Dear design office,

We buy jointly, by tender, for the public technical colleges of several regions. Their workshops need a floor-mounted six-axis industrial robot arm for loading machine tools, laying bricks and stacking parts. We expect to take 1,500 a year. The control cabinet is a separate lot and feeds the arm from a 400 V supply.

The arm must carry 16 kg, with its centre of mass up to 150 mm ahead of the tool flange and 120 mm off its axis, and a further 10 kg of valves on the forearm. Our cells are already drawn for a reach of 1,611 mm from the base axis to the wrist centre, all the way round. We need at least 140°/s on the three main axes, 300°/s on the first two wrist axes and 550°/s at the flange, repeating within ±0.1 mm.

The floor plates exist: 750 mm square, with three M20 bolts equally spaced on a 500 mm circle centred on the plate, and a 20 mm pin 8° anticlockwise from each bolt, seen from above. The base and its sockets must stay within the plate. Tools follow ISO 9409-1-50-7-M6. College hoists limit the arm to 280 kg. Coolant and brick dust call for IP65. ISO 10218-1 applies, and we want a mechanical stop at both ends of each main axis that holds at full speed and load.

The colleges' own fitters must be able to change motors and any belts and reach the wiring in the base with the arm standing. Bearings, seals and any belts should be catalogue items, so that we can tender for spares.

We aim at €14,000 per arm without the cabinet. The builder is a machine maker with a turning and milling shop, who buys in castings. No single tool may cost more than €40,000, and each assembly station has two fitters and a hoist.

Kind regards,
Joint purchasing office

The designer's answer:

**What hangs on the shoulder**

The reach comes first. I put the shoulder 260 mm out from the base axis and 675 mm up, then a link arm of 680 and a forearm of 670 whose shaft line lies 35 below the elbow. Stretched out, that is 260 + 680 + √(670² + 35²) = 1,611 mm.

The worst static case is the stretched arm, held level. I estimate 27 kg for the link arm, 40 kg for the forearm with its motors and 14 kg for the wrist. The flange stands 158 mm beyond the wrist centre, so the load's centre of mass lies √(308² + 120²) = 331 mm from the wrist centre. With the wrist bent to bring it in line, it is 1.68 m from the shoulder. The moments are 264 Nm from the load, 185 from the wrist, 267 from the forearm, 90 from the link arm and 93 from the valves: about 900 Nm. At the elbow I get about 275 Nm.

A cycloidal reducer rated at 1,000 Nm suits the shoulder, and one of 410 Nm the elbow. Both have 16 teeth on the motor's pinion, 50 on each crank gear and 40 ring pins: 50/16 × 40 = 125 to 1. The shoulder motor must give 900/(125 × 0.85) = 8.5 Nm, and I take one rated at 11. The base axis gets the same motor and reducer, which saves a second set of parts and serves the price.

I could drive the elbow from the column through a rod, and take its 8.5 kg motor off the arm. That saves 57 Nm at the shoulder, but the rod limits the elbow's travel and adds joints that wear. The shoulder can carry the motor, so it stays on the elbow.

**Three wrist motors behind the elbow**

Motors in the wrist would need no long shafts. But moving three of 3.2 kg from behind the elbow to the wrist centre adds 87 Nm at the shoulder: 987 of 1,000 Nm. Their cables would also have to follow ±350° of roll. So the motors stand on the forearm's rear face, 85 mm apart, and three nested shafts run forward: a tube of 34 outside and 24 inside, one of 22 and 14, and a solid shaft of 12. That leaves 1 mm of radial gap between each pair, and no wire enters the wrist.

The outer two motors drive their tubes by 5 mm pitch belts; the middle one drives the solid shaft directly. Roll goes through a hollow strain-wave reducer, 80 × 30/32 = 75 to 1. Bend goes through a bevel pair and a small cycloidal reducer, 37 × 36/32 = 41.6 to 1. The flange has two bevel pairs, a short belt and a reducer behind it, 29 × 20/24 = 24.2 to 1.

With the load's lever at 331 mm, bend and roll each need 52 Nm from the load against ratings of 74 and 82. The whole wrist hanging 80 mm out would add only 11. The flange needs 19 of its 37 Nm. Crossed-roller bearings in the reducers carry the outputs, and a 6810 supports the swivel head's other cheek.

**More than a full turn, in a small footprint**

With the motor on the base axis, the harness can't rise through the middle. A hollow reducer would let it, but needs the motor beside the axis and another gear stage. A flat spiral of cable would spread over the floor plate. I let the harness roll as an upright loop round the pedestal. Its two runs lie 313 mm apart, enough for a 42.5 mm conduit to bend no tighter than three diameters. This makes the drum tall, but only 434 mm across.

The base travels ±185°, and a fixed dog against a fixed block can't pass a full turn. So a dog under the column pushes a slider, which moves 19° to either side before it meets a buffer, and the stop comes at ±188°. The stretched arm brings about 590 J, and the motor's rotor ½ × 0.0013 × 340² = 75 J more. Buffers 70 across would take 650 J, 15 too few, so these are 72 across and take 685.

At the shoulder it is 520 + 75 = 595 J. The link arm's hub leaves no room for a thicker buffer, and a longer one would let the arm fall further. So I take a harder grade of the same size: at the same crush it pushes with 43 kN instead of 38, and takes 620 J instead of 550. Its cast block then bends at about 83 MPa.

The elbow's rotor is as thick as a main motor's but weighs 1.87 kg to its 2.75, so it adds 51 J to the arm's 160. A harder grade serves here too: 220 J at 23 kN, where the softer one takes 163 at 17. The force acts 28 mm from the foot of the stop block, whose two screws stand 14 mm from its edge, so each screw carries 23 kN. An M8 of class 8.8 holds about 21 kN and an M10 about 34, so they are M10.

Folded, the wrist can reach the link arm at about 159°, or the column at 157° with the shoulder right back. The elbow's buffer crushes by 20 mm at a radius of 120, which is about 10°. So the dog is wide enough on that side to meet it at 145.5° and spend the blow by about 155.5°. This ends the elbow's travel at 144°; a dog 10° narrower would allow 154°, but the wrist would strike first.

Further up, the harness runs inside the link arm, with conduits across the shoulder and elbow. The elbow's loop stands out behind the arm for easy access; its room in the colleges' cells must be checked. One power inlet and one data inlet sit on the base, with a sealed board for the resolvers beside them.

**Castings and other pieces**

The column's casting is about 35 kg in aluminium. In iron at like sections it would be some 58 kg heavier, and the arm would pass 280 kg. So column, link arm, forearm, wrist body and fork are A356, sand cast round cores. Dies for the large castings would break the €40,000 limit; patterns shouldn't, but aren't quoted yet. The faces along the pull mostly get 1 to 1.5° of draft, and machined faces 2.5 mm of stock. Nominal walls are 14 mm in the column's scoop, 10 in the link arm and 7 in the forearm. A bulkhead and a deck close the column's neck into a box. I estimate 35 MPa there at the 2,500 Nm peak, and 62 at the base's stop (27.5 kN × 0.161 m = 4.4 kNm), to be tested.

The base doesn't move, so it is cast iron, which is cheap and stiff. I estimate a tilting moment of 5.2 kNm. With 375 mm from one bolt to the line through the other two, that is about 14 kN on one M20. A blow on the shoulder's stop, 43 kN × 0.149 m = 6.4 kNm, pulls harder and is still to be worked out.

Sleeves, rings, shafts and pulleys are turned, which suits the builder's shop. Bevels and pinions are case-hardened. Flat covers are laser cut. Apart from the gaskets' cutting dies, only the two small covers and the loop's trough are worth a die or a mould.

Diamond pins locate the main reducers' carriers on their castings. The motor's register, the seal's seat and the pin holes are finished together, so that the pinion runs true among its three crank gears.

**Assembly and service**

The column goes down onto the base's reducer. The link arm is bolted to the column, then the forearm to the link arm. The forearm has an M16 thread for a lifting eye. The wrist is built on a bench and slides on along two guide dowels, which line it up before the splines meet. The belts follow, then the wrist's motors, with the middle one and its long shaft last.

The drum is two half shells that come off sideways with the arm standing, and a window in the forearm opens onto both belts. The cost of the nested shafts shows here: a change of either belt starts with drawing out the middle motor and its shaft, which needs about 0.8 m of free space behind it.

**Check against the brief**

- Payload, offsets and valves: met statically by the drives on every axis but the shoulder, which isn't sure: its 900 of 1,000 Nm leaves out the cables, so the links must be weighed with them. The duty cycle, the brakes' hold and the tilting load on the reducers' bearings are to be tested.
- Reach and full circle: met, 1,611 mm and ±185°.
- Speed: set at 156°/s on the main axes, 330, 330 and 615°/s in the wrist; to be tested. The main motors then turn at 3,250 rpm, where 2.8 kW gives 8.2 Nm continuously. A stretched, loaded arm can do that only in short moves.
- ±0.1 mm: to be tested. The flange's bevels leave about 2 arcmin of play, by estimate, before the reducer's own. At 120 mm off the axis that is 0.07 mm, so they may need closer shims.
- Floor plate, bolts and pins: met; the base and its sockets reach 300 mm from the axis along the plate's sides, of 375.
- Tool flange and 400 V: met; seven M6 and a 6 mm pin hole on a 50 mm circle, and 400 V motors.
- Mass: specified at 235 kg, an estimate. My link masses add up to 252 kg without cables. Both are under 280, but only weighing the arm with its cables can settle it, and the 235 must be corrected.
- IP65: to be tested on motors, gears, belts, wrist, inlets and board. The drum, connection box and link arm miss it, as they are not sealed; their wiring is only sheathed cables and earth wires, and the drum drains. Closing the drum would take a turning seal some 434 mm across, so I ask the colleges whether these three may stay open.
- Stops: not proven. With the rotors counted, it is 665 J against 685 at the base, 595 against 620 at the shoulder and 211 against 220 at the elbow. But the masses are estimates, and a motor that still pushes is left out. Slowing towards 140°/s would cover somewhat heavier links, but not the motor: at its 2,500 Nm peak it can add some 870 J while the base's buffer is crushed. So the buffers must grow, or the cabinet must cut the torque as an axis leaves its range. To be tested at full speed and load, above all with the elbow folded, where only about 1.5° is left before the wrist could touch the column.
- ISO 10218-1: to be tested with the cabinet; the folded elbow needs its own risk assessment.
- Service with the arm standing: met with a hoist and 0.8 m behind, which the colleges must confirm. The wrist's own belt changes under its cover. The shoulder's and elbow's brakes are in their motors, so the arm must be held up, and the gear's oil drained, before either comes off. The wrist must be propped before its motors or belts come off. With the arm stretched level, a sling round the forearm 0.35 m ahead of the elbow carries 900/(0.68 + 0.35) = 874 N for the shoulder or 275/0.35 = 786 N for the elbow. That is under 90 kg, and the colleges' hoists lift 280.
- Catalogue spares: met for the separate ball bearings, which are standard sizes. The reducers' own bearings come only with the whole reducer: a miss, so I ask the colleges whether they can tender for whole reducers. Belt lengths and the large wrist seal are to be confirmed with two suppliers.
- Price: not costed; quotes must be set against the €14,000. Shared motors and reducers, sand castings and turned parts serve it.
- Stations and 1,500 a year: not shown; a trial build must tell whether two fitters and a hoist are enough.

I won't release the model below before the colleges have answered on the sealing, the reducers and the space behind.

design.py (build123d, millimetres) builds the pieces and their assembly, and ends with product, the parts list, where each made piece names the folder of its shop programs. Its other words: bodies: what moves as one, the first standing still; joins: how the copies of a body hold; joints: a tree, each at 0 in the pose drawn; stops: copies that meet at the end of a range; couples: gears, screws, belts and cables; followers: pushed along until they touch; springs: their two ends; cables: drawn only; order: each copy with the way it comes from, and how far; show: about six seconds of the product at work; stands: false if it is held, hung or bolted down; mounted: what a wall, door or bench holds; pushed: stays until it is moved on; yearly: how many are made in a year; spec: the ratings, loads, sizes and flows of such a product; drives: what moves each axis; tools: tool points with their payload; tolerances: datums, sizes and fits that matter, by piece. Part 1 of 5:

FILE: design.py
"""Six-axis industrial robot arm: 16 kg payload, 1611 mm reach, in-line wrist."""

import functools
import math
from bisect import bisect
from collections import defaultdict
from dataclasses import dataclass
from itertools import accumulate

from build123d import *


# ---------------------------------------------------------------- Ways to state sizes


def polar(radius, angle):
    return radius * math.cos(math.radians(angle)), radius * math.sin(math.radians(angle))


def circle_of(count, pitch_circle, first=0.0):
    return [polar(pitch_circle / 2, first + k * 360 / count) for k in range(count)]


def corners_of(x, y):
    return [(x, y), (-x, y), (-x, -y), (x, -y)]


def facing(origin, way):
    """A place whose z axis points along way."""
    return Location(Plane(origin, z_dir=way))


def up(z):
    return Pos(0, 0, z)


def steps(start, *runs):
    """The (radius, z) line of a stepped round from z = start; each run is (diameter, z where it ends)."""
    starts = [start, *(z for _, z in runs)]
    return [point for z0, (d, z1) in zip(starts, runs) for point in ((d / 2, z0), (d / 2, z1))]


# Frames whose z axis points to the rear (+x), the front, the motor side (-y), the link arm side, and down.
REAR, FRONT = Location(Plane.YZ), Location(Plane((0, 0, 0), (0, 1, 0), (-1, 0, 0)))
NEAR, FAR = Location(Plane.XZ), Location(Plane((0, 0, 0), (1, 0, 0), (0, 1, 0)))
DOWN = Rot(180, 0, 0)

COARSE = {3: 0.5, 4: 0.7, 5: 0.8, 6: 1, 8: 1.25, 10: 1.5, 12: 1.75, 16: 2}
CLEARANCE = {3: 3.4, 4: 4.5, 5: 5.5, 6: 6.6, 8: 9, 10: 11, 12: 13.5}
CAP_HEAD = {3: (5.5, 2.5), 4: (7, 3), 5: (8.5, 4), 6: (10, 5), 8: (13, 6), 10: (16, 8), 12: (18, 10)}  # ISO 4762: head, key
FLAT_HEAD, FLAT_KEY = 2.24, {4: 2.5, 8: 5}  # ISO 10642: head over thread, key
DRILL_POINT = math.tan(math.radians(20))  # rise of a 140 degree point


@dataclass(frozen=True)
class Holes:
    """Like holes in the face that at stands on, going in along its -z; pitch makes them tapped."""
    at: Location
    spots: list
    d: float
    depth: float
    pitch: float = 0
    through: bool = False
    sink: tuple = ()  # counterbore: diameter, depth
    lift: float = 0.1  # how far a sloping face may stand above the mouth
    cone: float = 0  # fall of a drilled counterbore's floor

    @property
    def places(self):
        return [self.at * Pos(*spot) for spot in self.spots]

    @property
    def drill(self):
        return round(self.d - self.pitch + 0.001, 1)

    @property
    def drilled_depth(self):
        return self.depth + 3 * self.pitch * (not self.through)

    @property
    def outline(self):
        wide, deep = self.sink or (self.d, 0)
        line = [(wide / 2, self.lift), (wide / 2, -deep), (self.d / 2, -deep - self.cone * (wide - self.d) / 2), (self.d / 2, -self.depth)]
        if self.through:
            return [(0, self.lift), *line, (0, -self.depth)]
        core = self.drill / 2
        return [(0, self.lift), *line, (core, -self.depth), (core, -self.drilled_depth), (0, -self.drilled_depth - core * DRILL_POINT)]

    @property
    def seats(self):
        """Where the heads of the screws bear."""
        return [place * up(-self.sink[1] if self.sink else 0) for place in self.places]


def tapped(at, spots, size, depth, pitch=None, **more):
    return Holes(at, spots, size, depth, pitch or COARSE[size], **more)


def cleared(at, spots, size, depth, sunk=0, **more):
    return Holes(at, spots, CLEARANCE[size], depth, through=True, sink=(CAP_HEAD[size][0] + 1, sunk) if sunk else (), **more)


def countersunk(at, spots, size, depth):
    """For ISO 10642 screws, whose heads lie flush."""
    return Holes(at, spots, CLEARANCE[size], depth, through=True, sink=(FLAT_HEAD * size, 0), cone=1)


@dataclass(frozen=True)
class Round:
    """A turned shape: outside and inside lines of (radius, z), both rising in z. Square outer corners are chamfered by edge."""
    outside: list
    inside: list = ()
    edge: float = 0.5
    grooves: tuple = ()  # outside: (diameter, from, to)
    bore_grooves: tuple = ()

    @property
    def outline(self):
        low, high = self.outside[0][1], self.outside[-1][1]
        inside = list(self.inside) or [(0, low), (0, high)]
        inside = [(0, low)] * (inside[0][1] > low) + inside
        loop, line = [*self.outside, *inside[::-1]], []
        for a, b, c in zip(loop[-1:] + loop, loop, loop[1:] + loop[:1]):
            before, after = math.dist(a, b), math.dist(b, c)
            turn = ((b[0] - a[0]) * (c[1] - b[1]) - (b[1] - a[1]) * (c[0] - b[0])) / before / after
            if turn > 0.95 and b[0] > 0 and min(before, after) > 2.1 * self.edge > 0:
                line += [tuple(v + (w - v) * self.edge / run for v, w in zip(b, far)) for far, run in ((a, before), (c, after))]
            else:
                line.append(b)
        return line


def blind(d, mouth, floor):
    """The inside line of a drilled and reamed bore that opens toward +z."""
    return [(0, floor - d / 2 * DRILL_POINT), (d / 2, floor), (d / 2, mouth)]


# ---------------------------------------------------------------- Axes

SHOULDER_OUT, SHOULDER_HIGH = 260, 675
LINK_LENGTH = 680
FOREARM_LENGTH, ELBOW_DROP = 670, 35
FLANGE_OUT = 158
POSE = {"A1": 4, "A2": -90, "A3": 99.5, "A4": 6, "A5": -11.5, "A6": 0}
RANGE = {"A1": (-185, 185), "A2": (-155, 35), "A3": (-130, 144), "A4": (-350, 350), "A5": (-130, 130), "A6": (-350, 350)}
SPEED = {"A1": 156, "A2": 156, "A3": 156, "A4": 330, "A5": 330, "A6": 615}

STOCK, DRAFT = 2.5, 1.5  # on machined faces of castings; degrees
LEAD_IN = 0.5  # chamfer at the mouth of a seat
EDGE_BREAK = 0.3  # comes off the cut edges that a hand meets; the solids leave it out
PLAY = 0.04  # comes off a shaft that slides in
TIGHT = 0.01  # comes off the seat of a pressed outer ring, and goes on that of an inner ring
MILLED_PLAY = 0.1  # goes on a reducer's seat that is too wide for the boring head
SPIGOT_PLAY, REGISTER_DEEP, REGISTER_STEP = 0.02, 5, 1  # a motor's h6 spigot in its H7 register, under which the bore is narrower
GRIP = 0.02  # goes on a hexagon that is pressed in
DIAMOND_PLAY, DIAMOND_LAND, DIAMOND_WAIST = 0.02, 11, 0.75  # a diamond pin's head: f7; degrees of land to each side; its width as a share of the diameter
DIAMOND_GRIP = {5: 0.025, 6: 0.025, 8: 0.03, 12: 0.035}  # goes on its shank of that diameter: s6
CARRIER_PIN_ZONE, WRIST_PIN_ZONE = 0.05, 0.03  # position tolerances of the reamed holes for these pins
SQUEEZED = 0.8  # what the screws leave of a flat gasket's thickness
GASKET_THICK = 1
SEAT_6000, SEAT_6800, JOURNAL_6800, JOURNAL_6805 = 26, 19, 10 + TIGHT, 25 + TIGHT  # H7 and k5
SHIM = 0.5  # as drawn; shims are picked to set each bevel pair's backlash
WASHERS = {5: (5.3, 10, 1), 10: (10.5, 20, 2), 12: (13, 24, 2.5)}  # ISO 7089


def cord_groove(bore, z, cord=2):
    """For an O-ring at z that is squeezed by a fifth in this bore."""
    return bore - 1.6 * cord, z - 0.7 * cord, z + 0.7 * cord


def pinned(at, spots, d, length):
    """Half of each dowel stands in this face."""
    return Holes(at, spots, d, length / 2 + 0.5)


# ---------------------------------------------------------------- Motors and main gears; z is 0 at the motor's face and negative toward the gear


@dataclass(frozen=True)
class Motor:
    name: str
    grams: int
    flange: float
    rib: float
    length: float
    plate: float
    cap: tuple  # over the rear shaft end: diameter, height
    spigot: float
    pitch_circle: float
    screw: int
    hole: float
    shaft: tuple  # diameter, length
    key: tuple  # DIN 6885: width, height above the shaft, from, to
    sockets: tuple  # power, then resolver: (from the rear end, off centre)
    torque: tuple  # N m: rated, peak

    @property
    def holes(self):
        return Holes(up(self.plate), circle_of(4, self.pitch_circle, 45), self.hole, self.plate, through=True)


MAIN_MOTOR = Motor("servomotor 126 frame 2.8 kW 400 V with 24 V brake, resolver and winding thermistor", 12500, 126, 80, 227, 13, (38, 18), 110, 145,
                   8, 9, (24, 50), (8, 3, 12, 38), ((66, 24), (12, 0)), (11, 35))
ELBOW_MOTOR = Motor("servomotor 126 frame 1.5 kW 400 V with 24 V brake, resolver and winding thermistor", 8500, 126, 80, 179, 13, (38, 18), 110, 145,
                    8, 9, (19, 40), (6, 2.5, 11, 32), ((76, 0), (12, 0)), (6, 18))
WRIST_MOTOR = Motor("servomotor 80 frame 0.75 kW 400 V with 24 V brake, resolver and winding thermistor", 3200, 80, 52, 170, 9, (30, 5), 70, 90, 5,
                    6.6, (14, 35), (5, 2, 6, 22), ((88, 15), (32, -10)), (2.4, 8))
SOCKETS = ((20, 26), (14, 20))  # power and resolver: thread, plug across
SOCKET_HIGH, PLUG_HIGH, PLUG_NOSE = 8, 22, 26


@dataclass(frozen=True)
class Gear:
    """A two-stage cycloidal reducer and its seats, as depths from the motor's face"""
    name: str
    grams: tuple  # case, carrier
    motor: Motor
    wall: tuple  # of the casting that carries the motor: from, to
    carrier: float
    carrier_bolts: tuple  # count, pitch circle, size, length
    case: float
    flange: tuple  # diameter, from, to
    case_bolts: tuple
    end: float
    module: float
    seal: tuple  # bore, outside, width
    dowels: tuple  # between casting and carrier: pitch circle, diameter, length

    @property
    def crank_out(self):
        return self.module * (PINION_TEETH + CRANK_TEETH) / 2

    @property
    def floor(self):
        """Of the pocket that holds the oil."""
        return self.end + 17

    @property
    def carrier_spots(self):
        return circle_of(*self.carrier_bolts[:2], 180 / self.carrier_bolts[0])

    @property
    def case_spots(self):
        return circle_of(*self.case_bolts[:2], 180 / self.case_bolts[0])

    @property
    def dowel_spots(self):
        return [polar(self.dowels[0] / 2, angle) for angle in DOWEL_ANGLES]


DOWEL_ANGLES = (0, 135, 225)  # three diamond pins centre and clock a carrier, and let it on one way only
PINION_TEETH, CRANK_TEETH, RING_PINS, BACKLASH = 16, 50, 40, 0.08  # 50 / 16 x 40 = 125 to 1
MAIN_GEAR = Gear("cycloidal reducer 222, 1000 N m, with main bearings and output seal", (6200, 8200), MAIN_MOTOR, (46, 68), 172, (8, 84, 12, 45), 190,
                 (222, 108, 130), (12, 206, 8, 40), 148, 1.25, (40, 52, 7), (96, 12, 30))
ELBOW_GEAR = Gear("cycloidal reducer 160, 410 N m, with main bearings and output seal", (2700, 3600), ELBOW_MOTOR, (60, 75), 112, (8, 80, 10, 35),
                  132, (160, 102, 117), (12, 146, 6, 30), 135, 1, (30, 42, 7), (80, 8, 20))
PILOT = 5  # depth of a carrier's centring recess
CASE_CORD = 3  # O-ring on a reducer's spigot
CARRIER_RING, CARRIER_GROOVE = (52, 2.5), (51, 58, 2)  # O-ring in a carrier's face: bore, cord; its groove: inside, outside, depth
OIL_PORT_OUT, PORT_RING = 78, (8, 2)  # in the main carriers, under the filler

A1_MOTOR = up(458)  # in the column
A2_MOTOR = Pos(-SHOULDER_OUT, 0, SHOULDER_HIGH) * NEAR * up(67)  # in the column
A2_IN_LINK = NEAR * up(67)
A3_MOTOR, A3_TURN = NEAR * up(30), Rot(0, 0, 45)  # in the forearm
A3_IN_LINK = up(LINK_LENGTH) * A3_MOTOR


def motor_holes(motor, at):
    return tapped(at, motor.holes.spots, motor.screw, 2.4 * motor.screw + 1)


def carrier_holes(gear, at):
    return cleared(at * up(-gear.wall[0]), gear.carrier_spots, gear.carrier_bolts[2], gear.wall[1] - gear.wall[0])


def dowel_holes(gear, at):
    """They are reamed through from the motor's side, with its register, so that the dowels centre the carrier on the pinion."""
    return Holes(at * up(-gear.wall[0]), gear.dowel_spots, gear.dowels[1], gear.wall[1] - gear.wall[0], through=True)


def case_holes(gear, at):
    return tapped(at * up(-gear.flange[2]), gear.case_spots, gear.case_bolts[2], 2.5 * gear.case_bolts[2] + 2)


def pinion_shape(gear):
    """The sleeve on the motor's shaft, a shank through the carrier, and the blank of the teeth behind a neck for the hob"""
    tip, (bore, length) = -gear.end - 12, gear.motor.shaft
    outside = steps(tip, (gear.module * (PINION_TEETH + 2), -gear.wall[0] - 12), (gear.seal[0], -7))
    return Round(outside, blind(bore, -7, -length - 2), grooves=((gear.module * (PINION_TEETH - 2.8), -gear.end, -gear.end + 15),))


def set_screw_hole(z, bore, outside, size):
    """Opposite the key, or on a flat."""
    return tapped(facing((0, -outside / 2, z), (0, -1, 0)), [(0, 0)], size, (outside - bore) / 2 + 1.5, through=True)


def pinion_set_screw(gear):
    return set_screw_hole(-22, gear.motor.shaft[0], gear.seal[0], 5)


PLUG_THREAD, PLUG_PITCH = 12, 1.5  # oil plugs
OIL_WAY = 6
GAUGE_THREAD, GAUGE_REACH, GAUGE_ROOM = 8, 12, 14  # zeroing cartridges: from the seat to the face with the notch; across the counterbore
NOTCH_DEEP = 1.5  # of the 90 degree notch that a cartridge's feeler finds
ZERO = {"A1": 0, "A2": -90, "A3": -21, "A4": 0, "A5": 0, "A6": 0}  # where it finds it
SPOT_FACE, EARTH_SPOT = (20, 1), (16, 1)
HARNESS_BORE, LEADS_BORE, CORE_BORE, GROMMET_RIM = 50, 45, 40, 4  # for the upper motors' cables, and for one motor's, with their plugs on
GLAND_D, GLAND_THICK, GLAND_HIGH, GLAND_SPOTS = 76, 4, 22, circle_of(2, 63, 90)  # of the flange glands at the ends of a conduit
LOOP_CONDUIT, ARM_CONDUIT = 42.5, 34.5  # corrugated polyurethane, sizes 36 and 29


@dataclass(frozen=True)
class Buffer:
    """Polyurethane on a steel plate with a stud, or with a thread so deep; each is struck on its face."""
    kind: str
    d: float
    high: float
    thread: int
    stud: float
    female: bool = False


# At full speed and load, the arm and the motor's rotor bring 665 J to the stop of A1, and with the arm's weight 595 J to that of A2 and 211 J to that of A3
BUFFERS = {"Main buffer": Buffer("cellular, 685 J at 70 % and 27.5 kN", 72, 80, 12, 16, female=True),
           "Shoulder buffer": Buffer("solid, hard grade, steel-faced, 620 J at 50 % and 43 kN", 60, 60, 10, 18),
           "Elbow buffer": Buffer("solid, hard grade, steel-faced, 220 J at 50 % and 23 kN", 40, 40, 8, 13), "Wrist buffer": Buffer("solid", 15, 6, 4, 6)}
MAIN_BUFFER, SHOULDER_BUFFER, ELBOW_BUFFER, WRIST_BUFFER = BUFFERS.values()
OVERRUN, A3_OVERRUN = 3, 1.5  # degrees from the end of a main axis's range to its buffer


def buffer_edge(buffer):
    return buffer.thread / 8


def plug_hole(at, depth, through=True, lift=1, **more):
    return tapped(at, [(0, 0)], PLUG_THREAD, depth, PLUG_PITCH, through=through, lift=lift, **more)


def oil_holes(mouth, long, through=True, **more):
    """A plug's hole, and the passage that goes on from it."""
    return plug_hole(mouth, 14, through=False, **more), Holes(mouth, [(0, 0)], OIL_WAY, long, through=through)


def filler_holes(at, deep):
    """They lead to the port in the main carrier, from deep below that carrier's motor's face."""
    return oil_holes(at * Pos(0, OIL_PORT_OUT, SPOT_FACE[1] - deep), MAIN_GEAR.wall[1] - deep + SPOT_FACE[1], sink=SPOT_FACE)


def gauge_hole(seat, sunk, long):
    return tapped(seat * up(sunk), [(0, 0)], GAUGE_THREAD, sunk + long, through=True, sink=(GAUGE_ROOM, sunk), lift=2)


def buffer_thread(buffer):
    return tapped(DOWN, [(0, 0)], buffer.thread, buffer.stud)


def buffer_hole(at, buffer, sunk=0):
    return tapped(at * up(sunk), [(0, 0)], buffer.thread, sunk + buffer.stud + 2, sink=(buffer.d + 1, sunk) if sunk else (), lift=0.1 + sunk / 2)


def gland_taps(hole):
    return tapped(hole.at, GLAND_SPOTS, 5, 11)


def grommet_hole(at, d, depth):
    return Holes(at, [(0, 0)], d, depth, through=True)


# ---------------------------------------------------------------- Base

FOOT_ANGLES, FOOT_CIRCLE, FOOT_PAD_HIGH = (60, 180, 300), 500, 20
FOOT_SOLE, FOOT_WIDEST, FOOT_PARTING = (265, 196), (277, 223), 15  # radius at the pads and between them
FOOT_SPOT_D, FOOT_SPOTS = 90, [polar(268, a + 3) for a in FOOT_ANGLES]
FLOOR_BOLTS = Holes(up(FOOT_PAD_HIGH), [polar(FOOT_CIRCLE / 2, a) for a in FOOT_ANGLES], 22, FOOT_PAD_HIGH, through=True)  # M20
FLOOR_PINS = Holes(up(FOOT_PAD_HIGH), [polar(FOOT_CIRCLE / 2, a + 8) for a in FOOT_ANGLES], 20, FOOT_PAD_HIGH, through=True)
DRUM_D, DRUM_SHEET, DRUM_LOW, DRUM_HIGH = 434, 3, 43, 381
RIM_D, RIM_HIGH = DRUM_D - 2 * DRUM_SHEET, 64  # the register inside the drum
FLOOR_HIGH, PEDESTAL_TOP = 28, A1_MOTOR.position.Z - MAIN_GEAR.flange[2]
BASE_LINE = [(0, -STOCK), (290, -STOCK), (290, 18), (219, DRUM_LOW + 0.5), (217, DRUM_LOW + 0.5), (216, RIM_HIGH), (200, RIM_HIGH, 3), (197, FLOOR_HIGH, 8),
             (123, FLOOR_HIGH, 12), (117, PEDESTAL_TOP + STOCK), (92.5, PEDESTAL_TOP + STOCK), (91, 295.5, 3), (0, 295.5)]  # pedestal
PEDESTAL_ROOM = [(0, -40), (107, -40), (110, 4), (106, 250), (96, 280, 12), (0, 280)]
SOLE_RELIEF = [(0, -5), (226, -5), (220, 4), (0, 4)]

# The trailing stop of A1: a dog under the column takes a slider along its track, into a buffer at either end
TRACK, TRACK_RIM, TRACK_CORNER = (120, 188), 205, 12  # radii
TRACK_LOW, TRACK_FLOOR, TRACK_KERB, TRACK_TOP = 226, 237, 242, 321  # beside the buffers the outer wall is only a kerb, so that they come out sideways
DOG_HALF, FINGER_HALF, SLIDER_HALF, WALL_HALF = 5, 6, 12, 33  # degrees to each side
DOG_LOW, FINGER, FINGER_TOP, SLIDER_PLAY = 327, (121, 143), 343, 0.5
SLIDER_TRAVEL = RANGE["A1"][1] + OVERRUN - 180 + DOG_HALF + FINGER_HALF
BUFFER_ANGLE, BUFFER_OUT, BUFFER_HIGH, ABUTMENT = 44, 161, 279, 21  # each buffer is square to that radius, so the slider meets it flat when it is crushed
BUFFER_LEAN = math.radians(BUFFER_ANGLE - SLIDER_TRAVEL - SLIDER_HALF)  # of the slider's face as it first touches
BUFFER_SEAT = MAIN_BUFFER.high - (BUFFER_OUT - MAIN_BUFFER.d / 2 + buffer_edge(MAIN_BUFFER)) * math.tan(BUFFER_LEAN)
A1_STOPS = [Rot(0, 0, side * BUFFER_ANGLE) * facing((BUFFER_OUT, side * BUFFER_SEAT, BUFFER_HIGH), (0, -side, 0)) for side in (1, -1)]
A1_BUFFER_HOLES = [cleared(at * up(-ABUTMENT) * DOWN, [(0, 0)], MAIN_BUFFER.thread, ABUTMENT + 0.1) for at in A1_STOPS]
# A flat is milled down the back of each abutment for the head of its buffer's screw
HEAD_FLAT, FLAT_RUN_OUT, FLAT_STOCK = 20, 10, 1.5
HEAD_FLATS = [Location(Plane(hole.at.position, Vector(0, 0, 1).cross(way), way)) for hole in A1_BUFFER_HOLES for way in [hole.at.z_axis.direction]]
TRACK_DRAINS = cleared(up(TRACK_FLOOR), [polar(150, a) for a in range(-50, 51, 25)], 8, TRACK_FLOOR - TRACK_LOW)
TRACK_COVER, TRACK_COVER_RADII, TRACK_SPOTS = 10, (146, 208), [polar(196.5, a) for a in (-29, -22, -12, 0, 12, 22, 29)]
TRACK_TAPS, TRACK_COVER_HOLES = tapped(up(TRACK_TOP), TRACK_SPOTS, 8, 23), countersunk(up(TRACK_COVER), TRACK_SPOTS, 8, TRACK_COVER)
POST, POST_HALF, A1_NOTCH_ANGLE = (202, 210), 3.5, 69  # cast on one end of the track; it carries the zeroing notch of A1
A1_NOTCH, POST_FACING = (Rot(0, 0, A1_NOTCH_ANGLE) * Pos(sum(POST) / 2, 0, DRUM_HIGH), 14), (30, 40)

# The upper run of the harness slides over the stop in a plastic trough, whose ends curl down
LOOP_RADIUS, TRAY_WIDE, TRAY_HALF, TRAY_DEEP, TRAY_FLOOR, TRAY_WALL, TRAY_ROUND = 173, 46, 71, 20, 3, 2.5, 1.5
TRAY_SEAT, TRAY_CURL, CURL_ANGLE, CURL_FROM = TRACK_TOP + TRACK_COVER, 147, 54, -40  # the curl's radius; it starts so far from the radius at that angle
TRAY_SPOTS = [polar(LOOP_RADIUS + out, a) for out, a in ((-16, -28), (-16, 28), (16, -6), (16, 6))]  # in the corners, which the conduit doesn't touch
TRAY_HOLES = countersunk(up(TRAY_SEAT + TRAY_FLOOR), TRAY_SPOTS, 4, TRAY_FLOOR)
TRAY_TAPS = tapped(up(TRACK_COVER), TRAY_SPOTS, 4, TRACK_COVER, through=True)


def on_pedestal(angle, z):
    """A place on the pedestal's side, which leans 1 in 50; its x axis points down."""
    return Rot(0, 0, angle) * Location(Plane((123 - (z - FLOOR_HIGH) / 50, 0, z), (1, 0, -50), (50, 0, 1)))


def on_drum(angle, z, d=DRUM_D):
    return facing((*polar(d / 2, angle), z), (*polar(1, angle), 0))


A1_DRAIN = oil_holes(on_pedestal(180, 297), 25, lift=0.6)
CLIP_BAND = (1.5, 15)  # thickness and width of the P-clips that grip the A1 loop
CLIP_EYE = (LOOP_CONDUIT / 2 + 11.5, 0, LOOP_CONDUIT / 2 + CLIP_BAND[0])  # where the conduit passes, seen from the clip's screw
BASE_CLIP_TAP, BASE_EARTH_TAP = (tapped(on_pedestal(*spot), [(0, 0)], 6, 14, through=True, lift=0.5) for spot in ((14, 85), (0, 200)))
DRAIN_HOLES = cleared(up(4) * DOWN, circle_of(12, 320), 6, FLOOR_HIGH - 4)  # let water out of the drum

# The drum is two half shells, which come off sideways with the column in place
DRUM_SEAMS, DRUM_GAP = (-52, 128), 0.2  # degrees; the rear half, with the box, starts at the first
DRUM_SCREWS = [[(seam + a, 54) for a in angles] for seam, angles in zip(DRUM_SEAMS, ((4, 100, 176), (4, 176)))]  # angle and height, in the register
STRAP_THICK, STRAP_HALF, STRAP_ENDS = 5, 5, (RIM_HIGH + 6, DRUM_HIGH - 2)
STRAP_SCREWS = [(a, z) for a in (-2.5, 2.5) for z in (200, 365)]
RIM_HOLES = [tapped(on_drum(*spot, RIM_D), [(0, 0)], 4, 17, through=True) for half in DRUM_SCREWS for spot in half]
STRAP_TAPS = [tapped(on_drum(*spot, RIM_D), [(0, 0)], 4, STRAP_THICK + 0.1, through=True) for spot in STRAP_SCREWS]
DRUM_WINDOW = (32, 84, 222)  # behind the box: degrees to each side, from, to

BOX_WIDE, BOX_LOW, BOX_HIGH, BOX_BACK, BOX_WALL, BOX_CORNER = 300, 44, 313, 268, 9, 36
BOX_FRONT = 163
BOX_MIDDLE = (BOX_LOW + BOX_HIGH) / 2
BOX_SCREWS = [(a, z) for a in (-38, 38) for z in (BOX_LOW + 26, BOX_HIGH - 26)]  # from inside the drum
BOX_HOLES = [tapped(facing((*polar(DRUM_D / 2, a), z), (*polar(-1, a), 0)), [(0, 0)], 5, 11, lift=1) for a, z in BOX_SCREWS]
PANEL = Pos(BOX_BACK, 0, BOX_MIDDLE) * REAR
PANEL_SIZE, PANEL_SHEET, PANEL_SPOTS = (294, 263), 4, corners_of(135, 119)
BOX_TOOLING = Holes(PANEL * up(STOCK), corners_of(123, 107), CLEARANCE[6], 95, through=True, sink=(12, 10), cone=0.6)  # hold the casting on the machine
PANEL_TAPS = tapped(PANEL, PANEL_SPOTS, 5, 12)
POWER_INLET, POWER_CUTOUT, POWER_SPOTS = (-20, -20), (35, 108), corners_of(16, 65)  # heavy-duty connector, size 24B
DATA_INLET, DATA_THREAD, EARTH_STUD = (70, 60), 20, (70, -70)
PANEL_HOLES = cleared(up(PANEL_SHEET), PANEL_SPOTS, 5, PANEL_SHEET)
INLET_TAPS = tapped(Pos(*POWER_INLET, PANEL_SHEET), POWER_SPOTS, 4, PANEL_SHEET, through=True)
EARTH_TAP = tapped(up(PANEL_SHEET), [EARTH_STUD], 6, PANEL_SHEET, through=True)

LID = Pos(212, -BOX_WIDE / 2, BOX_MIDDLE) * NEAR  # the board's box, on the side of the connection box
LID_SIZE, LID_HIGH, LID_WALL, LID_SPOTS = (98, 150), 35, 4, corners_of(42, 68)
RIM_STOCK = 1.5  # on the joint faces of the two die-cast covers
LID_HOLES = cleared(up(LID_HIGH), LID_SPOTS, 4, LID_HIGH, sunk=4.5)
LID_TAPS = tapped(LID, LID_SPOTS, 4, 12, through=True)
BOARD_SIZE, BOARD_CORNER, BOARD_THICK, BOARD_SPOTS, SPACER_HIGH = (72, 108), 2, 1.6, corners_of(31, 49), 18
BOARD = LID * up(SPACER_HIGH + BOARD_THICK) * DOWN
BOARD_SOCKETS = [(18, 11 * k) for k in range(-3, 4)]  # six resolvers and the data cable
BOARD_WINDOW = (18, 28, 84)  # centre, width, height
SPACER_TAPS = tapped(LID, BOARD_SPOTS, 3, 12, through=True)

# ---------------------------------------------------------------- Column

PLATE_LOW, PLATE_TOP, PAD_TOP = 379, 402, 409
A1_HUB_D, PLATE_FACE = 196, A1_MOTOR.position.Z - MAIN_GEAR.wall[1] - PILOT  # the plate's underside is faced
PLATE_SIDE = [(-230, PLATE_LOW), (280, PLATE_LOW), (280, PLATE_TOP), (163, PLATE_TOP), (160, PAD_TOP), (103, PAD_TOP), (100, PLATE_TOP),
              (-50, PLATE_TOP), (-53, PAD_TOP), (-118, PAD_TOP), (-121, PLATE_TOP), (-230, PLATE_TOP)]  # with the pads for the fork-lift pockets
REAR_STEP, REAR_STEP_TOP = [(170, -118), (224, -118, 5), (250, -40, 120), (252, 0, 120), (250, 40, 120), (224, 118, 5), (170, 118)], 417
PLATE_PLAN = [(-100, -230), (115, -230), (217, -152, 258, -66), (264, -33, 268, 0), (264, 33, 258, 66), (217, 152, 115, 230), (-100, 230),
              (-172, 165, -207, 80), (-217, 0, -207, -80), (-172, -165, -100, -230)]
FORK_LIFT_TAPS = tapped(up(PAD_TOP - 3), [(x, side * y) for x in (-85, 131) for side in (-1, 1) for y in (174, 204)], 12, PAD_TOP - 3 - PLATE_FACE,
                        through=True, lift=1)
# The steel dog that takes the A1 slider along is let into the plate, so that the pocket's end takes the blow
DOG_FOOT, DOG_FOOT_HALF, DOG_FOOT_LOW, DOG_SUNK = (114, 144), 25, FINGER_TOP + 2, 12
DOG_AT = up(PLATE_FACE + DOG_SUNK) * Rot(0, 180, 0)
DOG_THICK, DOG_SPOTS = PLATE_FACE + DOG_SUNK - DOG_FOOT_LOW, [polar(sum(DOG_FOOT) / 2, a) for a in (-17, 17)]
DOG_HOLES, DOG_TAPS = cleared(up(DOG_THICK), DOG_SPOTS, 12, DOG_THICK, sunk=DOG_THICK - 23), tapped(DOG_AT, DOG_SPOTS, 12, 25.5)
SCOOP_SIDE = [(-182, 390), (170, 390), (170, 455), (-185, 791, 110), (-250, 798), (-351, 583), (-184, 420, 20)]
SCOOP_PLAN = [(-400, -14), (-190, -18, 150), (-50, -112, 90), (62, -140, 100), (140, -72, 60), (156, 0, 100), (140, 72, 60), (62, 140, 100),
              (-50, 110, 60), (-97, 57, 30), (-400, 50)]
SCOOP_WALL, SCOOP_FLOOR, SCOOP_BLEND = 14, 406, 12
# A bulkhead in front of the A1 motor and a deck under the rim close the neck into a box, which carries the torque of A1
BULKHEAD_SIDES = (-92, -78)
SCOOP_ROOM = [(BULKHEAD_SIDES[1], SCOOP_FLOOR), (190, SCOOP_FLOOR), (190, 520), (BULKHEAD_SIDES[1], 780)]
NECK_BOX = [(-162, 432, 20), (BULKHEAD_SIDES[0], 432, 12), (BULKHEAD_SIDES[0], 683, 12), (-170, 757), (-300, 640), (-306, 566)]
NECK_WINDOWS = [(-8, 458, 50), (-24, 570, 56)]  # y, z, diameter: they carry the box's core and drain it, and the upper one passes the A2 motor's leads
HUMP_FOOT = [(50, -178, 20), (170, -150, 60), (238, -62, 50), (246, 0, 100), (238, 62, 50), (170, 150, 60), (50, 178, 20)]
HUMP_TOP = [(104, -112, 14), (160, -95, 40), (212, -42, 30), (218, 0, 70), (212, 42, 30), (160, 95, 40), (104, 112, 14)]
HUMP_HIGH = 448
DUCT_SIDE = [(110, 404), (118, 350), (208, 350), (208, 412), (198, 437), (110, 437)]  # the harness rises here
RING_FACE, RING_FLOOR = 59, 6
RING_LINE = [(0, -RING_FLOOR - STOCK), (114, -RING_FLOOR - STOCK, 4), (116, -RING_FACE), (135.5, -RING_FACE), (138, 0), (135, 12, 14),
             (124, 22), (0, 22)]
RING_GROOVE = [(96, 22), (99, 8, 3), (110, 8, 3), (112, 22), (114, 70), (96, 70)]
SHOULDER_AXIS = Pos(-SHOULDER_OUT, 0, SHOULDER_HIGH) * NEAR
COLUMN_LUG, COLUMN_LUG_SIDES = [(-312, 790), (-304, 850, 8), (-270, 860, 8), (-234, 840, 8), (-226, 790)], (42, 58)
COLUMN_KNOB = (-216, 790, 28, 34)  # x, from z, diameter, height
FILLER_DEEP = 33  # of the oil filler beside each motor
A1_FILLER, A2_FILLER = filler_holes(A1_MOTOR, FILLER_DEEP), filler_holes(A2_MOTOR, FILLER_DEEP)
COLUMN_CLIP_TAP = tapped(Rot(0, 0, 24) * Pos(LOOP_RADIUS - CLIP_EYE[0], 0, PLATE_FACE) * DOWN, [(0, 0)], 6, 11)
LUG_FLANKS = (79, 143)  # degrees round A2 of the two faces of the link arm's lug that meet the buffers
A2_STOP_OUT, A2_STOP_AT, A2_STOP_SIZE, A2_STOP_TOP = 149, 90, (54, 45), 120  # radius and y of the buffers; the cast blocks behind them
A2_STOPS = [SHOULDER_AXIS * Rot(0, 0, flank + 90 + end + side * OVERRUN) * facing((A2_STOP_OUT, side * SHOULDER_BUFFER.high, -A2_STOP_AT), (0, -side, 0))
            for flank, end, side in zip(LUG_FLANKS, RANGE["A2"], (-1, 1))]
A2_BUFFER_TAPS = [buffer_hole(at, SHOULDER_BUFFER) for at in A2_STOPS]
A1_GAUGE = gauge_hole(Rot(0, 0, ZERO["A1"]) * A1_NOTCH[0] * up(GAUGE_REACH), 9, 8.5)
LINK_FACE, A2_GAUGE_OUT, A2_NOTCH_ANGLE = 63, 160, 92
A2_GAUGE = gauge_hole(SHOULDER_AXIS * Rot(0, 0, A2_NOTCH_ANGLE + 90 + ZERO["A2"]) * Pos(A2_GAUGE_OUT, 0, GAUGE_REACH - LINK_FACE), 9, 7.5)
HARNESS_HOLE = grommet_hole(Pos(72, 132, 476) * FAR, HARNESS_BORE, 38)
COLUMN_EARTH_TAP = tapped(up(PLATE_TOP - 3), [(10, 190)], 6, PLATE_TOP - 3 - PLATE_FACE, through=True, sink=EARTH_SPOT, lift=1)
SHOULDER_LEADS = grommet_hole(facing((-120, -65, 586), (-94, -140, 0)), LEADS_BORE, SCOOP_WALL + 2)

# ---------------------------------------------------------------- Link arm; a row is (station, from, to across the parting, below, above it, fullness at each side, widest place)

LINK_ROWS = [(0, 132, 204, -93, 93, 7, 2.5, 158), (110, 132, 247, -91, 91, 7, 3.2, 158), (260, 132, 264, -89, 89, 7, 3.6, 158),
             (470, 132, 262, -85, 85, 7, 3.6, 158),
             (590, 132, 250, -84, 84, 7, 3.3, 158), (LINK_LENGTH, 132, 205, -78, 78, 7, 2.8, 158), (720, 132, 180, -56, 56, 7, 2.6, 158)]
LINK_WALL = 10
LINK_BACK = (211, 200)  # the far faces of the two hubs
LOWER_HUB = [(0, 56), (118, 56), (118, 94, 10), (105, 122, 30), (95, 180, 30), (66, 211, 20), (0, 215)]
UPPER_HUB = [(0, 80), (89, 80), (88, 122, 10), (74, 165, 30), (52, 200, 20), (0, 204)]
LOWER_HUB_ROOM = [(0, 110), (92, 110, 8), (85, 174, 22), (60, 200, 10), (0, 200)]
UPPER_HUB_ROOM = [(0, 132), (73, 132, 6), (64, 161, 22), (46, 189, 10), (0, 189)]
LINK_LUG, LINK_LUG_SIDES = [(-50, 100), (-26, 166, 8), (2, 168), (*polar(168, LUG_FLANKS[0]), 4), polar(100, LUG_FLANKS[0])], (56, 140)
LUG_CHEEK, LUG_CHEEK_SIDE = [polar(100, LUG_FLANKS[1]), (*polar(155, LUG_FLANKS[1]), 4), (-76, 118, 60), (-20, 132), (-20, 90)], 97
HUB_PAD, HUB_PAD_SIDES, HUB_PAD_ENDS = 112, (116, 136), (-46, 6)  # on the front of the lower hub: radius, y, z
A2_NOTCH = (NEAR * Rot(0, 0, A2_NOTCH_ANGLE) * Pos(A2_GAUGE_OUT + 3, 0, -LINK_FACE), 14)
HORNS = [(-40, 80), (-108, 72, 6), (-124, 54, 6), (-100, 22, 30), (-104, -4, 20), (-126, -18, 8), (-124, -46, 8), (-40, -58)]
HORN_SIDES = (80.5, 123)
HORN_PAD, HORN_PAD_SIDES = [(-20, 60), (-20, 84), (-84, 82), (-110, 81, 2), (-110, 60)], (90, 114)
LINK_KNOB = (152, 66, 24, 24)
LOWER_AXIS, UPPER_AXIS = FAR, up(LINK_LENGTH) * FAR
# The elbow's conduit leaves the rear edge along its loop: upward, and inward to the gap between link arm and forearm
OUTLET_SPOT, OUTLET_RISE, OUTLET_INWARD = (92, 176, 305), 30, 12
OUTLET = Pos(OUTLET_SPOT) * Rot(0, -OUTLET_RISE, 0) * Rot(0, 0, -OUTLET_INWARD) * REAR * Rot(0, 0, 90)  # the gland's screws stand side by side
LINK_HOLES = [grommet_hole(LOWER_AXIS * up(LINK_BACK[0]), HARNESS_BORE, 19), grommet_hole(UPPER_AXIS * up(LINK_BACK[1]), CORE_BORE, 19),
              grommet_hole(OUTLET, HARNESS_BORE, 36)]
LINK_HOLE_FACES, LINK_HOLE_BOSSES = (GLAND_D + 4, CORE_BORE + 16), (90, 68, 104)  # outside and inside; the outlet's face stays as cast
A2_CASE_HOLES, A3_CASE_HOLES = case_holes(MAIN_GEAR, A2_IN_LINK), case_holes(ELBOW_GEAR, A3_IN_LINK)
ELBOW_AXIS = up(LINK_LENGTH) * NEAR
# The stop of A3: a steel block with a buffer on each side stands in a slot of the link arm, and a dog on the forearm meets either
STOP_LUG, STOP_LUG_SIDES, STOP_SLOT = [(60, -32), (141, -27, 6), (141, 27, 6), (60, 32)], (98, 136), 7
STOP_BLOCK_SIZE, A3_STOP_OUT, A3_STOP_AT, STOP_SCREWS = (38, 28, 48), 120, 77, [(-11, 0), (9, 0)]
STOP_BLOCK = ELBOW_AXIS * Pos(A3_STOP_OUT, 0, -STOP_LUG_SIDES[0] - STOP_SLOT)
STOP_BLOCK_TAPS = tapped(DOWN, STOP_SCREWS, 10, 18)
STOP_BLOCK_STUDS = tapped(facing((0, STOP_BLOCK_SIZE[1] / 2, STOP_BLOCK.position.Y - A3_STOP_AT), (0, 1, 0)), [(0, 0)], ELBOW_BUFFER.thread,
                          STOP_BLOCK_SIZE[1], through=True)
STOP_LUG_HOLES = cleared(STOP_BLOCK * DOWN * up(29), STOP_SCREWS, 10, 29, sunk=11, lift=2)
DOG_ANGLE, DOG_GAP = 270 - sum(RANGE["A3"]) / 2, 180 - (RANGE["A3"][1] - RANGE["A3"][0]) / 2 - A3_OVERRUN  # on the forearm; from there to the block
DRUM_FACE, DRUM_FLOOR = 85, 50
A3_GAUGE = gauge_hole(ELBOW_AXIS * Rot(0, 0, DOG_ANGLE + ZERO["A3"] - 90) * Pos(A3_STOP_OUT, 0, -DRUM_FACE - GAUGE_REACH) * DOWN, 24, 10.5)
A2_DRAIN = plug_hole(facing((117, 91, 0), (1, 0, 0)), 23, lift=2)
A3_DRAIN = plug_hole(ELBOW_AXIS * Rot(0, 0, -60) * facing((88.3, 0, -112), (1, 0, 0)), 24)  # fills and drains, as the link arm is turned
LINK_EARTH_TAP = tapped(LINK_HOLES[0].at, [(0, 49)], 6, 15, through=True, sink=EARTH_SPOT, lift=3)

# ---------------------------------------------------------------- Forearm; the wrist's shafts run ELBOW_DROP below its origin

SHAFT_LINE = up(-ELBOW_DROP) * REAR
FOREARM_FACE, FOREARM_BACK, FOREARM_WALL = -402, 155, 7
FOREARM_ROWS = [(-385, -88, 18, -53, 53, 2, 2, -35), (-320, -89, 18, -52, 52, 2.2, 2.2, -35), (-230, -96, 26, -50, 49, 2.7, 2.7, -35),
                (-130, -106, 38, -48, 42, 3, 3, -35),
                (-60, -114, 52, -46, 37, 3.3, 3.3, -33), (0, -123, 76, -46, 36, 3.6, 3.6, -25), (45, -141, 93, -46, 39, 4.2, 4.2, -25),
                (100, -166, 98, -47, 46, 6, 6, -35),
                (FOREARM_BACK - 6, -169, 99, -48, 48, 7, 7, -35)]
FOREARM_FLARE = [(0, FOREARM_FACE - 6), (78, FOREARM_FACE - 6), (78, -386), (60, -358, 40), (50, -315), (0, -315)]
ELBOW_DRUM = [(0, 30), (70, 30), (88, 18, 30), (95, 0), (93, -85 - STOCK), (84, -85 - STOCK), (82.5, -49 - STOCK, 3), (0, -49 - STOCK)]
DRUM_LUG, DRUM_LUG_WIDE = [(-8, 70), (15, 104, 4), (30, 102, 4), (54, 70)], 54
DOG_FLANK = [(80, 36), *((out, STOP_BLOCK_SIZE[1] / 2 + ELBOW_BUFFER.high) for out in (92, 128))]  # its root in the drum, and the face that meets a buffer
STOP_DOG = [tuple((Rot(0, 0, DOG_ANGLE + side * DOG_GAP) * Pos(out, -side * off)).position)[:2] for side in (-1, 1) for out, off in DOG_FLANK[::-side]]
A3_NOTCH = (NEAR * Rot(0, 0, DOG_ANGLE) * Pos(A3_STOP_OUT, 0, -DRUM_FACE) * DOWN, 12)
LOAD_PAD_AT, LOAD_PAD_SIZE = Pos(-91, 0, 61), (20, 60)  # for extra loads, as the two front bosses are
LOAD_BOSSES = ((-206, 26, 41, 8), (-268, 30, 26, 8), (118, 36, 124, 16))  # x, diameter, top, thread
LOAD_THREADS = {8: 12, 16: 30}  # their depths; the rear boss is raised for the 27 long shank of a DIN 580 lifting eye
LOAD_TAPS = [tapped(LOAD_PAD_AT, [(0, -19), (0, 19)], 8, LOAD_THREADS[8]),
             *(tapped(Pos(x, 0, z), [(0, 0)], size, LOAD_THREADS[size]) for x, _, z, size in LOAD_BOSSES)]
BULKHEAD, BELT_ROOM = (78, 93), (72, -152, 82, 143)
MOTOR_WALL = 135  # the belt room ends here behind the A4 motor
MOTOR_PITCH = 85
WRIST_MOTOR_SEATS = {"A4": SHAFT_LINE * Pos(0, -MOTOR_PITCH, FOREARM_BACK), "A5": SHAFT_LINE * Pos(0, MOTOR_PITCH, FOREARM_BACK + 18),
                     "A6": SHAFT_LINE * up(FOREARM_BACK + 35)}
WRIST_MOTOR_BORES = {axis: WRIST_MOTOR.spigot + 1.6 * (axis != "A6") for axis in WRIST_MOTOR_SEATS}  # two motors slide to tension their belts
WRIST_PILOT, WRIST_SPOTS, WRIST_FLANGE_THICK = 84, circle_of(8, 137, 22.5), 12
WRIST_BOLTS = cleared(SHAFT_LINE * up(FOREARM_FACE + WRIST_FLANGE_THICK), WRIST_SPOTS, 6, WRIST_FLANGE_THICK)
SCALLOP_D, SCALLOP_OUT, SCALLOP_LONG = 40, 82.5, 30  # round the heads of the wrist's screws
GUIDE, GUIDE_SPOTS = (8, 50), circle_of(4, 137, 45)[:2]  # dowels that lead the wrist onto its shafts
GUIDE_HOLES = Holes(WRIST_BOLTS.at * DOWN * up(WRIST_FLANGE_THICK), [(x, -y) for x, y in GUIDE_SPOTS], GUIDE[0], WRIST_FLANGE_THICK + 0.5)
# They hold the casting on the machine, in line with the motor's screws
FOREARM_TOOLING = cleared(FAR * up(DRUM_FLOOR + 1.5), circle_of(4, ELBOW_MOTOR.pitch_circle)[:3], 6, 82)
BELT_COVER = Pos(124.5, 47, -ELBOW_DROP) * FAR  # over the window through which both belts are laid on and tried
BELT_COVER_SIZE, BELT_COVER_SHEET, BELT_WINDOW = (56, 200, 6), 3, (31, 170, 6)
BELT_COVER_SPOTS = [*corners_of(22, 93), (22, -31), (22, 31), (-22, -66), (-22, 43)]  # the last two stand clear of the stop of A3
BELT_COVER_HOLES, BELT_COVER_TAPS = cleared(up(BELT_COVER_SHEET), BELT_COVER_SPOTS, 4, BELT_COVER_SHEET), tapped(BELT_COVER, BELT_COVER_SPOTS, 4, 7.5)
# The cover's pad runs on below it and carries a steel bracket, on which a block clamp grips the elbow's conduit
BRACKET_THICK, BRACKET_WIDE, BRACKET_SPOTS = 6, 24, [(-16, 115), (16, 115)]
BELT_PAD, BELT_PAD_SIZE, BELT_FACING = BELT_COVER * Pos(0, 14), (56, 228, 6), (68, 244)
BRACKET_HOLES, BRACKET_TAPS = cleared(up(BRACKET_THICK), BRACKET_SPOTS, 6, BRACKET_THICK), tapped(BELT_COVER, BRACKET_SPOTS, 6, 12)

CLAMP, CLAMP_SPOTS = (71, 30, 29), [(-26, 0), (26, 0)]  # each half, DIN 3015-1 size 5
CLAMP_AT = Pos(66, 112) * Rot(0, 0, 30)  # on the bracket; the conduit runs along its y axis
CLAMP_HOLES = cleared(up(CLAMP[2]), CLAMP_SPOTS, 6, CLAMP[2], sunk=14)
CLAMP_TAPS = tapped(CLAMP_AT * up(BRACKET_THICK), CLAMP_SPOTS, 6, BRACKET_THICK, through=True)
CLAMP_EYE = BELT_COVER * CLAMP_TAPS.at * up(CLAMP[2])

# ---------------------------------------------------------------- Shafts and belts in the forearm, along SHAFT_LINE

BEARINGS = {"6000": (10, 26, 8), "6200": (10, 30, 9), "6800": (10, 19, 5), "6804": (20, 32, 7), "6805": (25, 37, 7), "6806": (30, 42, 7), "6810": (50, 65, 7)}
CIRCLIPS = {10: (9.6, 1, 13), 25: (23.9, 1.2, 28.5), 30: (28.6, 1.5, 34)}  # DIN 471: groove, thickness, outside
BELT_PITCH, BELT_LINE, BELT_BACK, BELT_TOOTH = 5, 0.57, 1.7, (3, 2.06)  # HTD 5M; its tooth's width and height
GROOVE_DEEP, GROOVE_ROOT, GROOVE_TIP, GROOVE_FLARE = 2.2, 1.6, 0.5, 7  # the HTD 5M groove: depth, two radii, degrees on each flank
MOTOR_TEETH, ROLL_TEETH, BEND_TEETH, AXIS_TEETH, HEAD_TEETH = 32, 30, 36, 24, 20
ROLL_RATIO, BEND_RATIO, FLANGE_RATIO = 80, 37, 29
ROLL_HEX, BEND_HEX, INNER_HEX = 27, 18, 8  # across flats
HEX_PLAY = 0.1  # comes off the hexagons of the two tubes; each pulley's set screw takes it up
SPLINE_MODULE, HOB_ROOM = 0.7, 9


@dataclass(frozen=True)
class Spline:
    """Involute teeth that slide into a broached socket."""
    teeth: int
    tips: float
    bore: float
    play: float  # comes off each tooth of the shaft

    @property
    def neck(self):
        return round(SPLINE_MODULE * (self.teeth - 2.75), 1)

    def run_out(self, z):
        return self.neck, z, z + HOB_ROOM


ROLL_SPLINE = Spline(41, 29.8, 27.5, 0.18)  # it meets its socket across three pilots
BEND_SPLINE = Spline(29, 21.4, 19.4, 0.14)  # its socket is hardened after broaching
QUILL_SPLINE = Spline(15, 11.7, 9.3, 0.06)


def pulley_d(teeth):
    return round(teeth * BELT_PITCH / math.pi - 2 * BELT_LINE, 1)


def clip_groove(shaft, z, way=1):
    groove, thick, _ = CIRCLIPS[shaft]
    return (groove, *sorted((z, z + way * (thick + 0.1))))


ROLL_BEARINGS = (-398, 86)  # the rear one locates the tube; the front one's outer ring slides, and a wave spring presses it forward
WAVE_SPRING, WAVES, WAVE_ROOM, WAVE_PRESS = (35.4, 41.6, 0.5), 4, 2, 0.2  # bore, outside, strip; fitted height; how far each crest presses
WAVE_AT = ROLL_BEARINGS[0] + BEARINGS["6806"][2]
ROLL_BELT, BEND_BELT, BELT_WIDE = 110, 128, 12
# As the wrist goes on, its guide dowels enter first, then the bend tube's nose, its teeth, and last those of the roll tube
ROLL_TEETH_AT, BEND_TEETH_AT, QUILL_TEETH_AT = (-454, -444), (-531, -516), (-576, -559)
ROLL_TUBE = Round([*steps(ROLL_TEETH_AT[0], (ROLL_SPLINE.tips, -403)), *steps(-402, (30 + TIGHT, WAVE_AT), (34, ROLL_BEARINGS[1]), (30 + TIGHT, 112))],
                  steps(ROLL_TEETH_AT[0], (24, 112)), grooves=(clip_groove(30, ROLL_BEARINGS[0], -1), ROLL_SPLINE.run_out(ROLL_TEETH_AT[1])))
ROLL_TUBE_HEX = (ROLL_HEX, 112, 93, -HEX_PLAY)
BEND_BEARING, BEND_SNAP = 113, 120  # its outer ring lies between the roll pulley's shoulder and a snap ring
SNAP_RING, BUSH_RING = (29.4, 32.8, 1.2), (13, 15.6, 1)  # bore, groove, thickness
QUILL_D, QUILL_REAR, QUILL_SOCKET = 12, 150, 15
QUILL_NOSE = (8, 4)  # a cone that lifts the sagging quill into its bush: diameter at the tip, length
BEND_NOSE = BEND_TEETH_AT[0] - 12
QUILL_BUSH, QUILL_BUSH_AT = (QUILL_D + 0.1, 15 + 4 * TIGHT, 12, 0.4), BEND_NOSE + 3  # between a snap ring and a shoulder in the bend tube's nose
BEND_TUBE = Round([*steps(BEND_NOSE, (BEND_SPLINE.neck, BEND_TEETH_AT[0]), (BEND_SPLINE.tips, BEND_TEETH_AT[1] + 1)),
                   *steps(BEND_TEETH_AT[1] + 2, (22, BEND_BEARING), (20, 141))],
                  steps(BEND_NOSE, (15, QUILL_BUSH_AT + QUILL_BUSH[2]), (14, 141)), grooves=(BEND_SPLINE.run_out(BEND_TEETH_AT[1]),),
                  bore_grooves=((BUSH_RING[1], QUILL_BUSH_AT - BUSH_RING[2] - 0.1, QUILL_BUSH_AT),))
BEND_TUBE_HEX = (BEND_HEX, 141, BEND_SNAP, -HEX_PLAY)
QUILL = Round([(QUILL_NOSE[0] / 2, QUILL_TEETH_AT[0]), *steps(QUILL_TEETH_AT[0] + QUILL_NOSE[1], (QUILL_SPLINE.tips, QUILL_TEETH_AT[1] + HOB_ROOM + 1)),
               *steps(QUILL_TEETH_AT[1] + HOB_ROOM + 4, (QUILL_D, QUILL_REAR))],
              blind(INNER_HEX, QUILL_REAR, QUILL_REAR - QUILL_SOCKET - 2), 0.3, (QUILL_SPLINE.run_out(QUILL_TEETH_AT[1]),))
MOTOR_PULLEY = Round(steps(-46, (pulley_d(MOTOR_TEETH), -32), (55, -30), (30, -3)), steps(-46, (20, -36), (14, -3)))
ROLL_PULLEY = Round(steps(93, (34, 97), (42, 107), (52, 109), (pulley_d(ROLL_TEETH), 123)), steps(93, (ROLL_HEX, BEND_BEARING), (32 - 2 * TIGHT, 123)),
                    bore_grooves=((SNAP_RING[1], BEND_SNAP, BEND_SNAP + SNAP_RING[2] + 0.1),))
BEND_PULLEY = Round(steps(BEND_SNAP, (23.8, 125), (61, 127), (pulley_d(BEND_TEETH), 141)), steps(BEND_SNAP, (BEND_HEX, 141)))
COUPLING = Round(steps(-54, (10, -40), (24, -3)), blind(14, -3, -36))
COUPLING_HEX = (INNER_HEX, -54, -40, GRIP)
MOTOR_PULLEY_SET, COUPLING_SET = set_screw_hole(-16, 14, 30, 5), set_screw_hole(-14, 14, 24, 5)
ROLL_PULLEY_SET, BEND_PULLEY_SET = set_screw_hole(102, ROLL_HEX - HEX_PLAY, 42, 5), set_screw_hole(134, BEND_HEX - HEX_PLAY, pulley_d(BEND_TEETH), 5)
SUPPORT = Round(steps(ROLL_BEARINGS[0], (WRIST_PILOT - PLAY, -386)), steps(ROLL_BEARINGS[0], (42, WAVE_AT + WAVE_ROOM), (35.5, -386)), 0.3)

# ---------------------------------------------------------------- Wrist, from the point where its three axes meet

RING_END = 271.5  # its spigot stops short of the shaft support, so that the ring seats on the forearm's flange alone
WRIST_RING = Round([*steps(211, (126 - PLAY, 214)), (77, 214), (78, 268), *steps(268, (WRIST_PILOT - PLAY, RING_END))],
                   steps(211, (84, 217), (48, 229), (76, RING_END)))
RING_TAPS = tapped(up(268), WRIST_SPOTS, 6, 15)
# The ring glides over both guide dowels: the reamed hole clocks it, the drilled one takes up any error of pitch
RING_GUIDES = [Holes(up(268), [spot], d, 54, through=True) for spot, d in zip(GUIDE_SPOTS, (8.05, 8.5))]
ROLL_HUB_HOLES = cleared(up(229), circle_of(8, 62), 6, 12)
DOWELS = {5: 12, 6: 16}  # diameter and length of the diamond pins that clock the wrist's joints about their pilots
ROLL_HUB_PIN = Holes(up(229), [polar(31, 22.5)], 6, 12, through=True)
SHROUD_HOLES = cleared(up(268), circle_of(4, 137), 5, 54, sunk=30)
ROLL_SEAL, ROLL_SEAL_AT = (110, 125, 8), 176  # its lip runs on the reducer's hardened output
SHROUD = Round([(67, 147), (76, 196), (75.5, 214)], steps(147, (112, ROLL_SEAL_AT), (ROLL_SEAL[1], 192), (126, 214)))
SHROUD_TAPS = tapped(up(214), SHROUD_HOLES.spots, 5, 13)
BODY_BACK, BODY_SHOULDER, BODY_SPIGOT = 160, 146, 110
BODY_CONE = [(0, 30), (31, 30), (33, 52, 80), (42, 84), (54, 114), (65, 137), (65, BODY_SHOULDER + STOCK), (57.5, BODY_SHOULDER + STOCK + 1),
             (57.5, BODY_BACK + 5), (0, BODY_BACK + 5)]
NOSE_NEAR, NOSE_FAR = 50, 62
NOSE = [(0, -NOSE_NEAR - 5), (51.6, -NOSE_NEAR - 5), (57, -20, 80), (57, 36, 80), (55.4, NOSE_FAR + 5), (0, NOSE_FAR + 5)]
NOSE_DIMPLE, NOSE_DIMPLE_AT = [(0, -2.5), (3, -2.5), (7, 3), (0, 3)], (0, -31, 55)
NOSE_ROOM = [(0, -76), (13.5, -75), (13.5, -30, 3), (38, -30, 8), (38, 52), (47, 54), (47, 90), (0, 92)]
NECK_ROOM = [(0, 20), (25.5, 20), (25.5, 66), (21.5, 70), (21.5, 147.5), (34.5, 147.5, 3), (34.5, 195), (0, 197)]
# Two cored channels lead from the gears past the sleeve to both plugs
OIL_CHANNELS, OIL_CHANNEL_WIDE = [(48, 24), (72, 29), (138, 31, 3), (138, -31, 3), (72, -29), (48, -24)], 12
NECK_BORE, NECK_SEAT, NECK_END, NECK_RECESS = 48, 145, 154, 74
ROLL_RING_HOLES = cleared(up(204), circle_of(8, 98, 22.5), 5, 44)
BODY_TAPS = tapped(REAR * up(BODY_BACK), ROLL_RING_HOLES.spots, 5, 13)
BODY_PIN = pinned(REAR * up(BODY_BACK), [polar(49, 45)], 6, DOWELS[6])
NECK_BEARINGS, NECK_SEAL, NECK_CORD = (38, 122), (25, 40, 7), 142
NECK_SLEEVE = Round(steps(NECK_BEARINGS[0], (NECK_BORE - PLAY, NECK_SEAT), (72, NECK_END)),
                    steps(NECK_BEARINGS[0], (37, 45), (33, NECK_BEARINGS[1]), (37, 129), (38, NECK_END - NECK_SEAL[2]), (NECK_SEAL[1], NECK_END)),
                    grooves=(cord_groove(NECK_BORE, NECK_CORD),))
NECK_HOLES = cleared(up(NECK_END), circle_of(4, 59, 45), 5, NECK_END - NECK_SEAT, sunk=5)
NECK_TAPS = tapped(REAR * up(NECK_SEAT), NECK_HOLES.spots, 5, 14)
BEND_CASE_D, BEND_SEAT, BEND_RECESS = 80, 50, 101
BEND_CASE_HOLES = cleared(up(56), circle_of(8, 90, 22.5), 5, 6)
BEND_CASE_TAPS = tapped(FAR * up(BEND_SEAT), BEND_CASE_HOLES.spots, 5, 12)
A4_GAUGE = gauge_hole(Pos(BODY_SPIGOT / 2 + GAUGE_REACH, 0, 156) * REAR, 3, 11.5)  # in the shroud
A4_NOTCH = (Pos(157, BODY_SPIGOT / 2, 0) * FAR, 10)  # place, length
A5_GAUGE_OUT = 53.5
A5_NOTCH = (Pos(-A5_GAUGE_OUT + 0.5, NOSE_FAR, 0) * FAR, 9)
BODY_OIL = [oil_holes(facing((123, 0, side * 58.3), (-11, 0, side * 23)), 33, False, sink=SPOT_FACE, lift=2) for side in (1, -1)]  # filler and drain

BEVEL_MODULE, BEVEL_FACE, BEVEL_PLAY = 2, 6.5, 0.08  # straight mitre gears, lapped in pairs, which is left out of the steps
BIG_BEVEL, SMALL_BEVEL = 22, 14
HEAD_GEARS = 80  # from the bend axis to the flange's bevel pair
SLEEVE_D, SLEEVE_ENDS = 32, (24, 66)
CROSS_SEAL, CROSS_SEAL_AT = (10, 16, 4), 38  # behind the inner bearing, which runs in the oil; the outer one is sealed and greased
BEVEL_SEATS = (SEAT_6000, 32), (22, 33), (CROSS_SEAL[1], CROSS_SEAL_AT)  # of the bearing and the seal behind each small bevel
CROSS_BORE = steps(SLEEVE_ENDS[0], *BEVEL_SEATS, (14, 61), (SEAT_6800, SLEEVE_ENDS[1]))
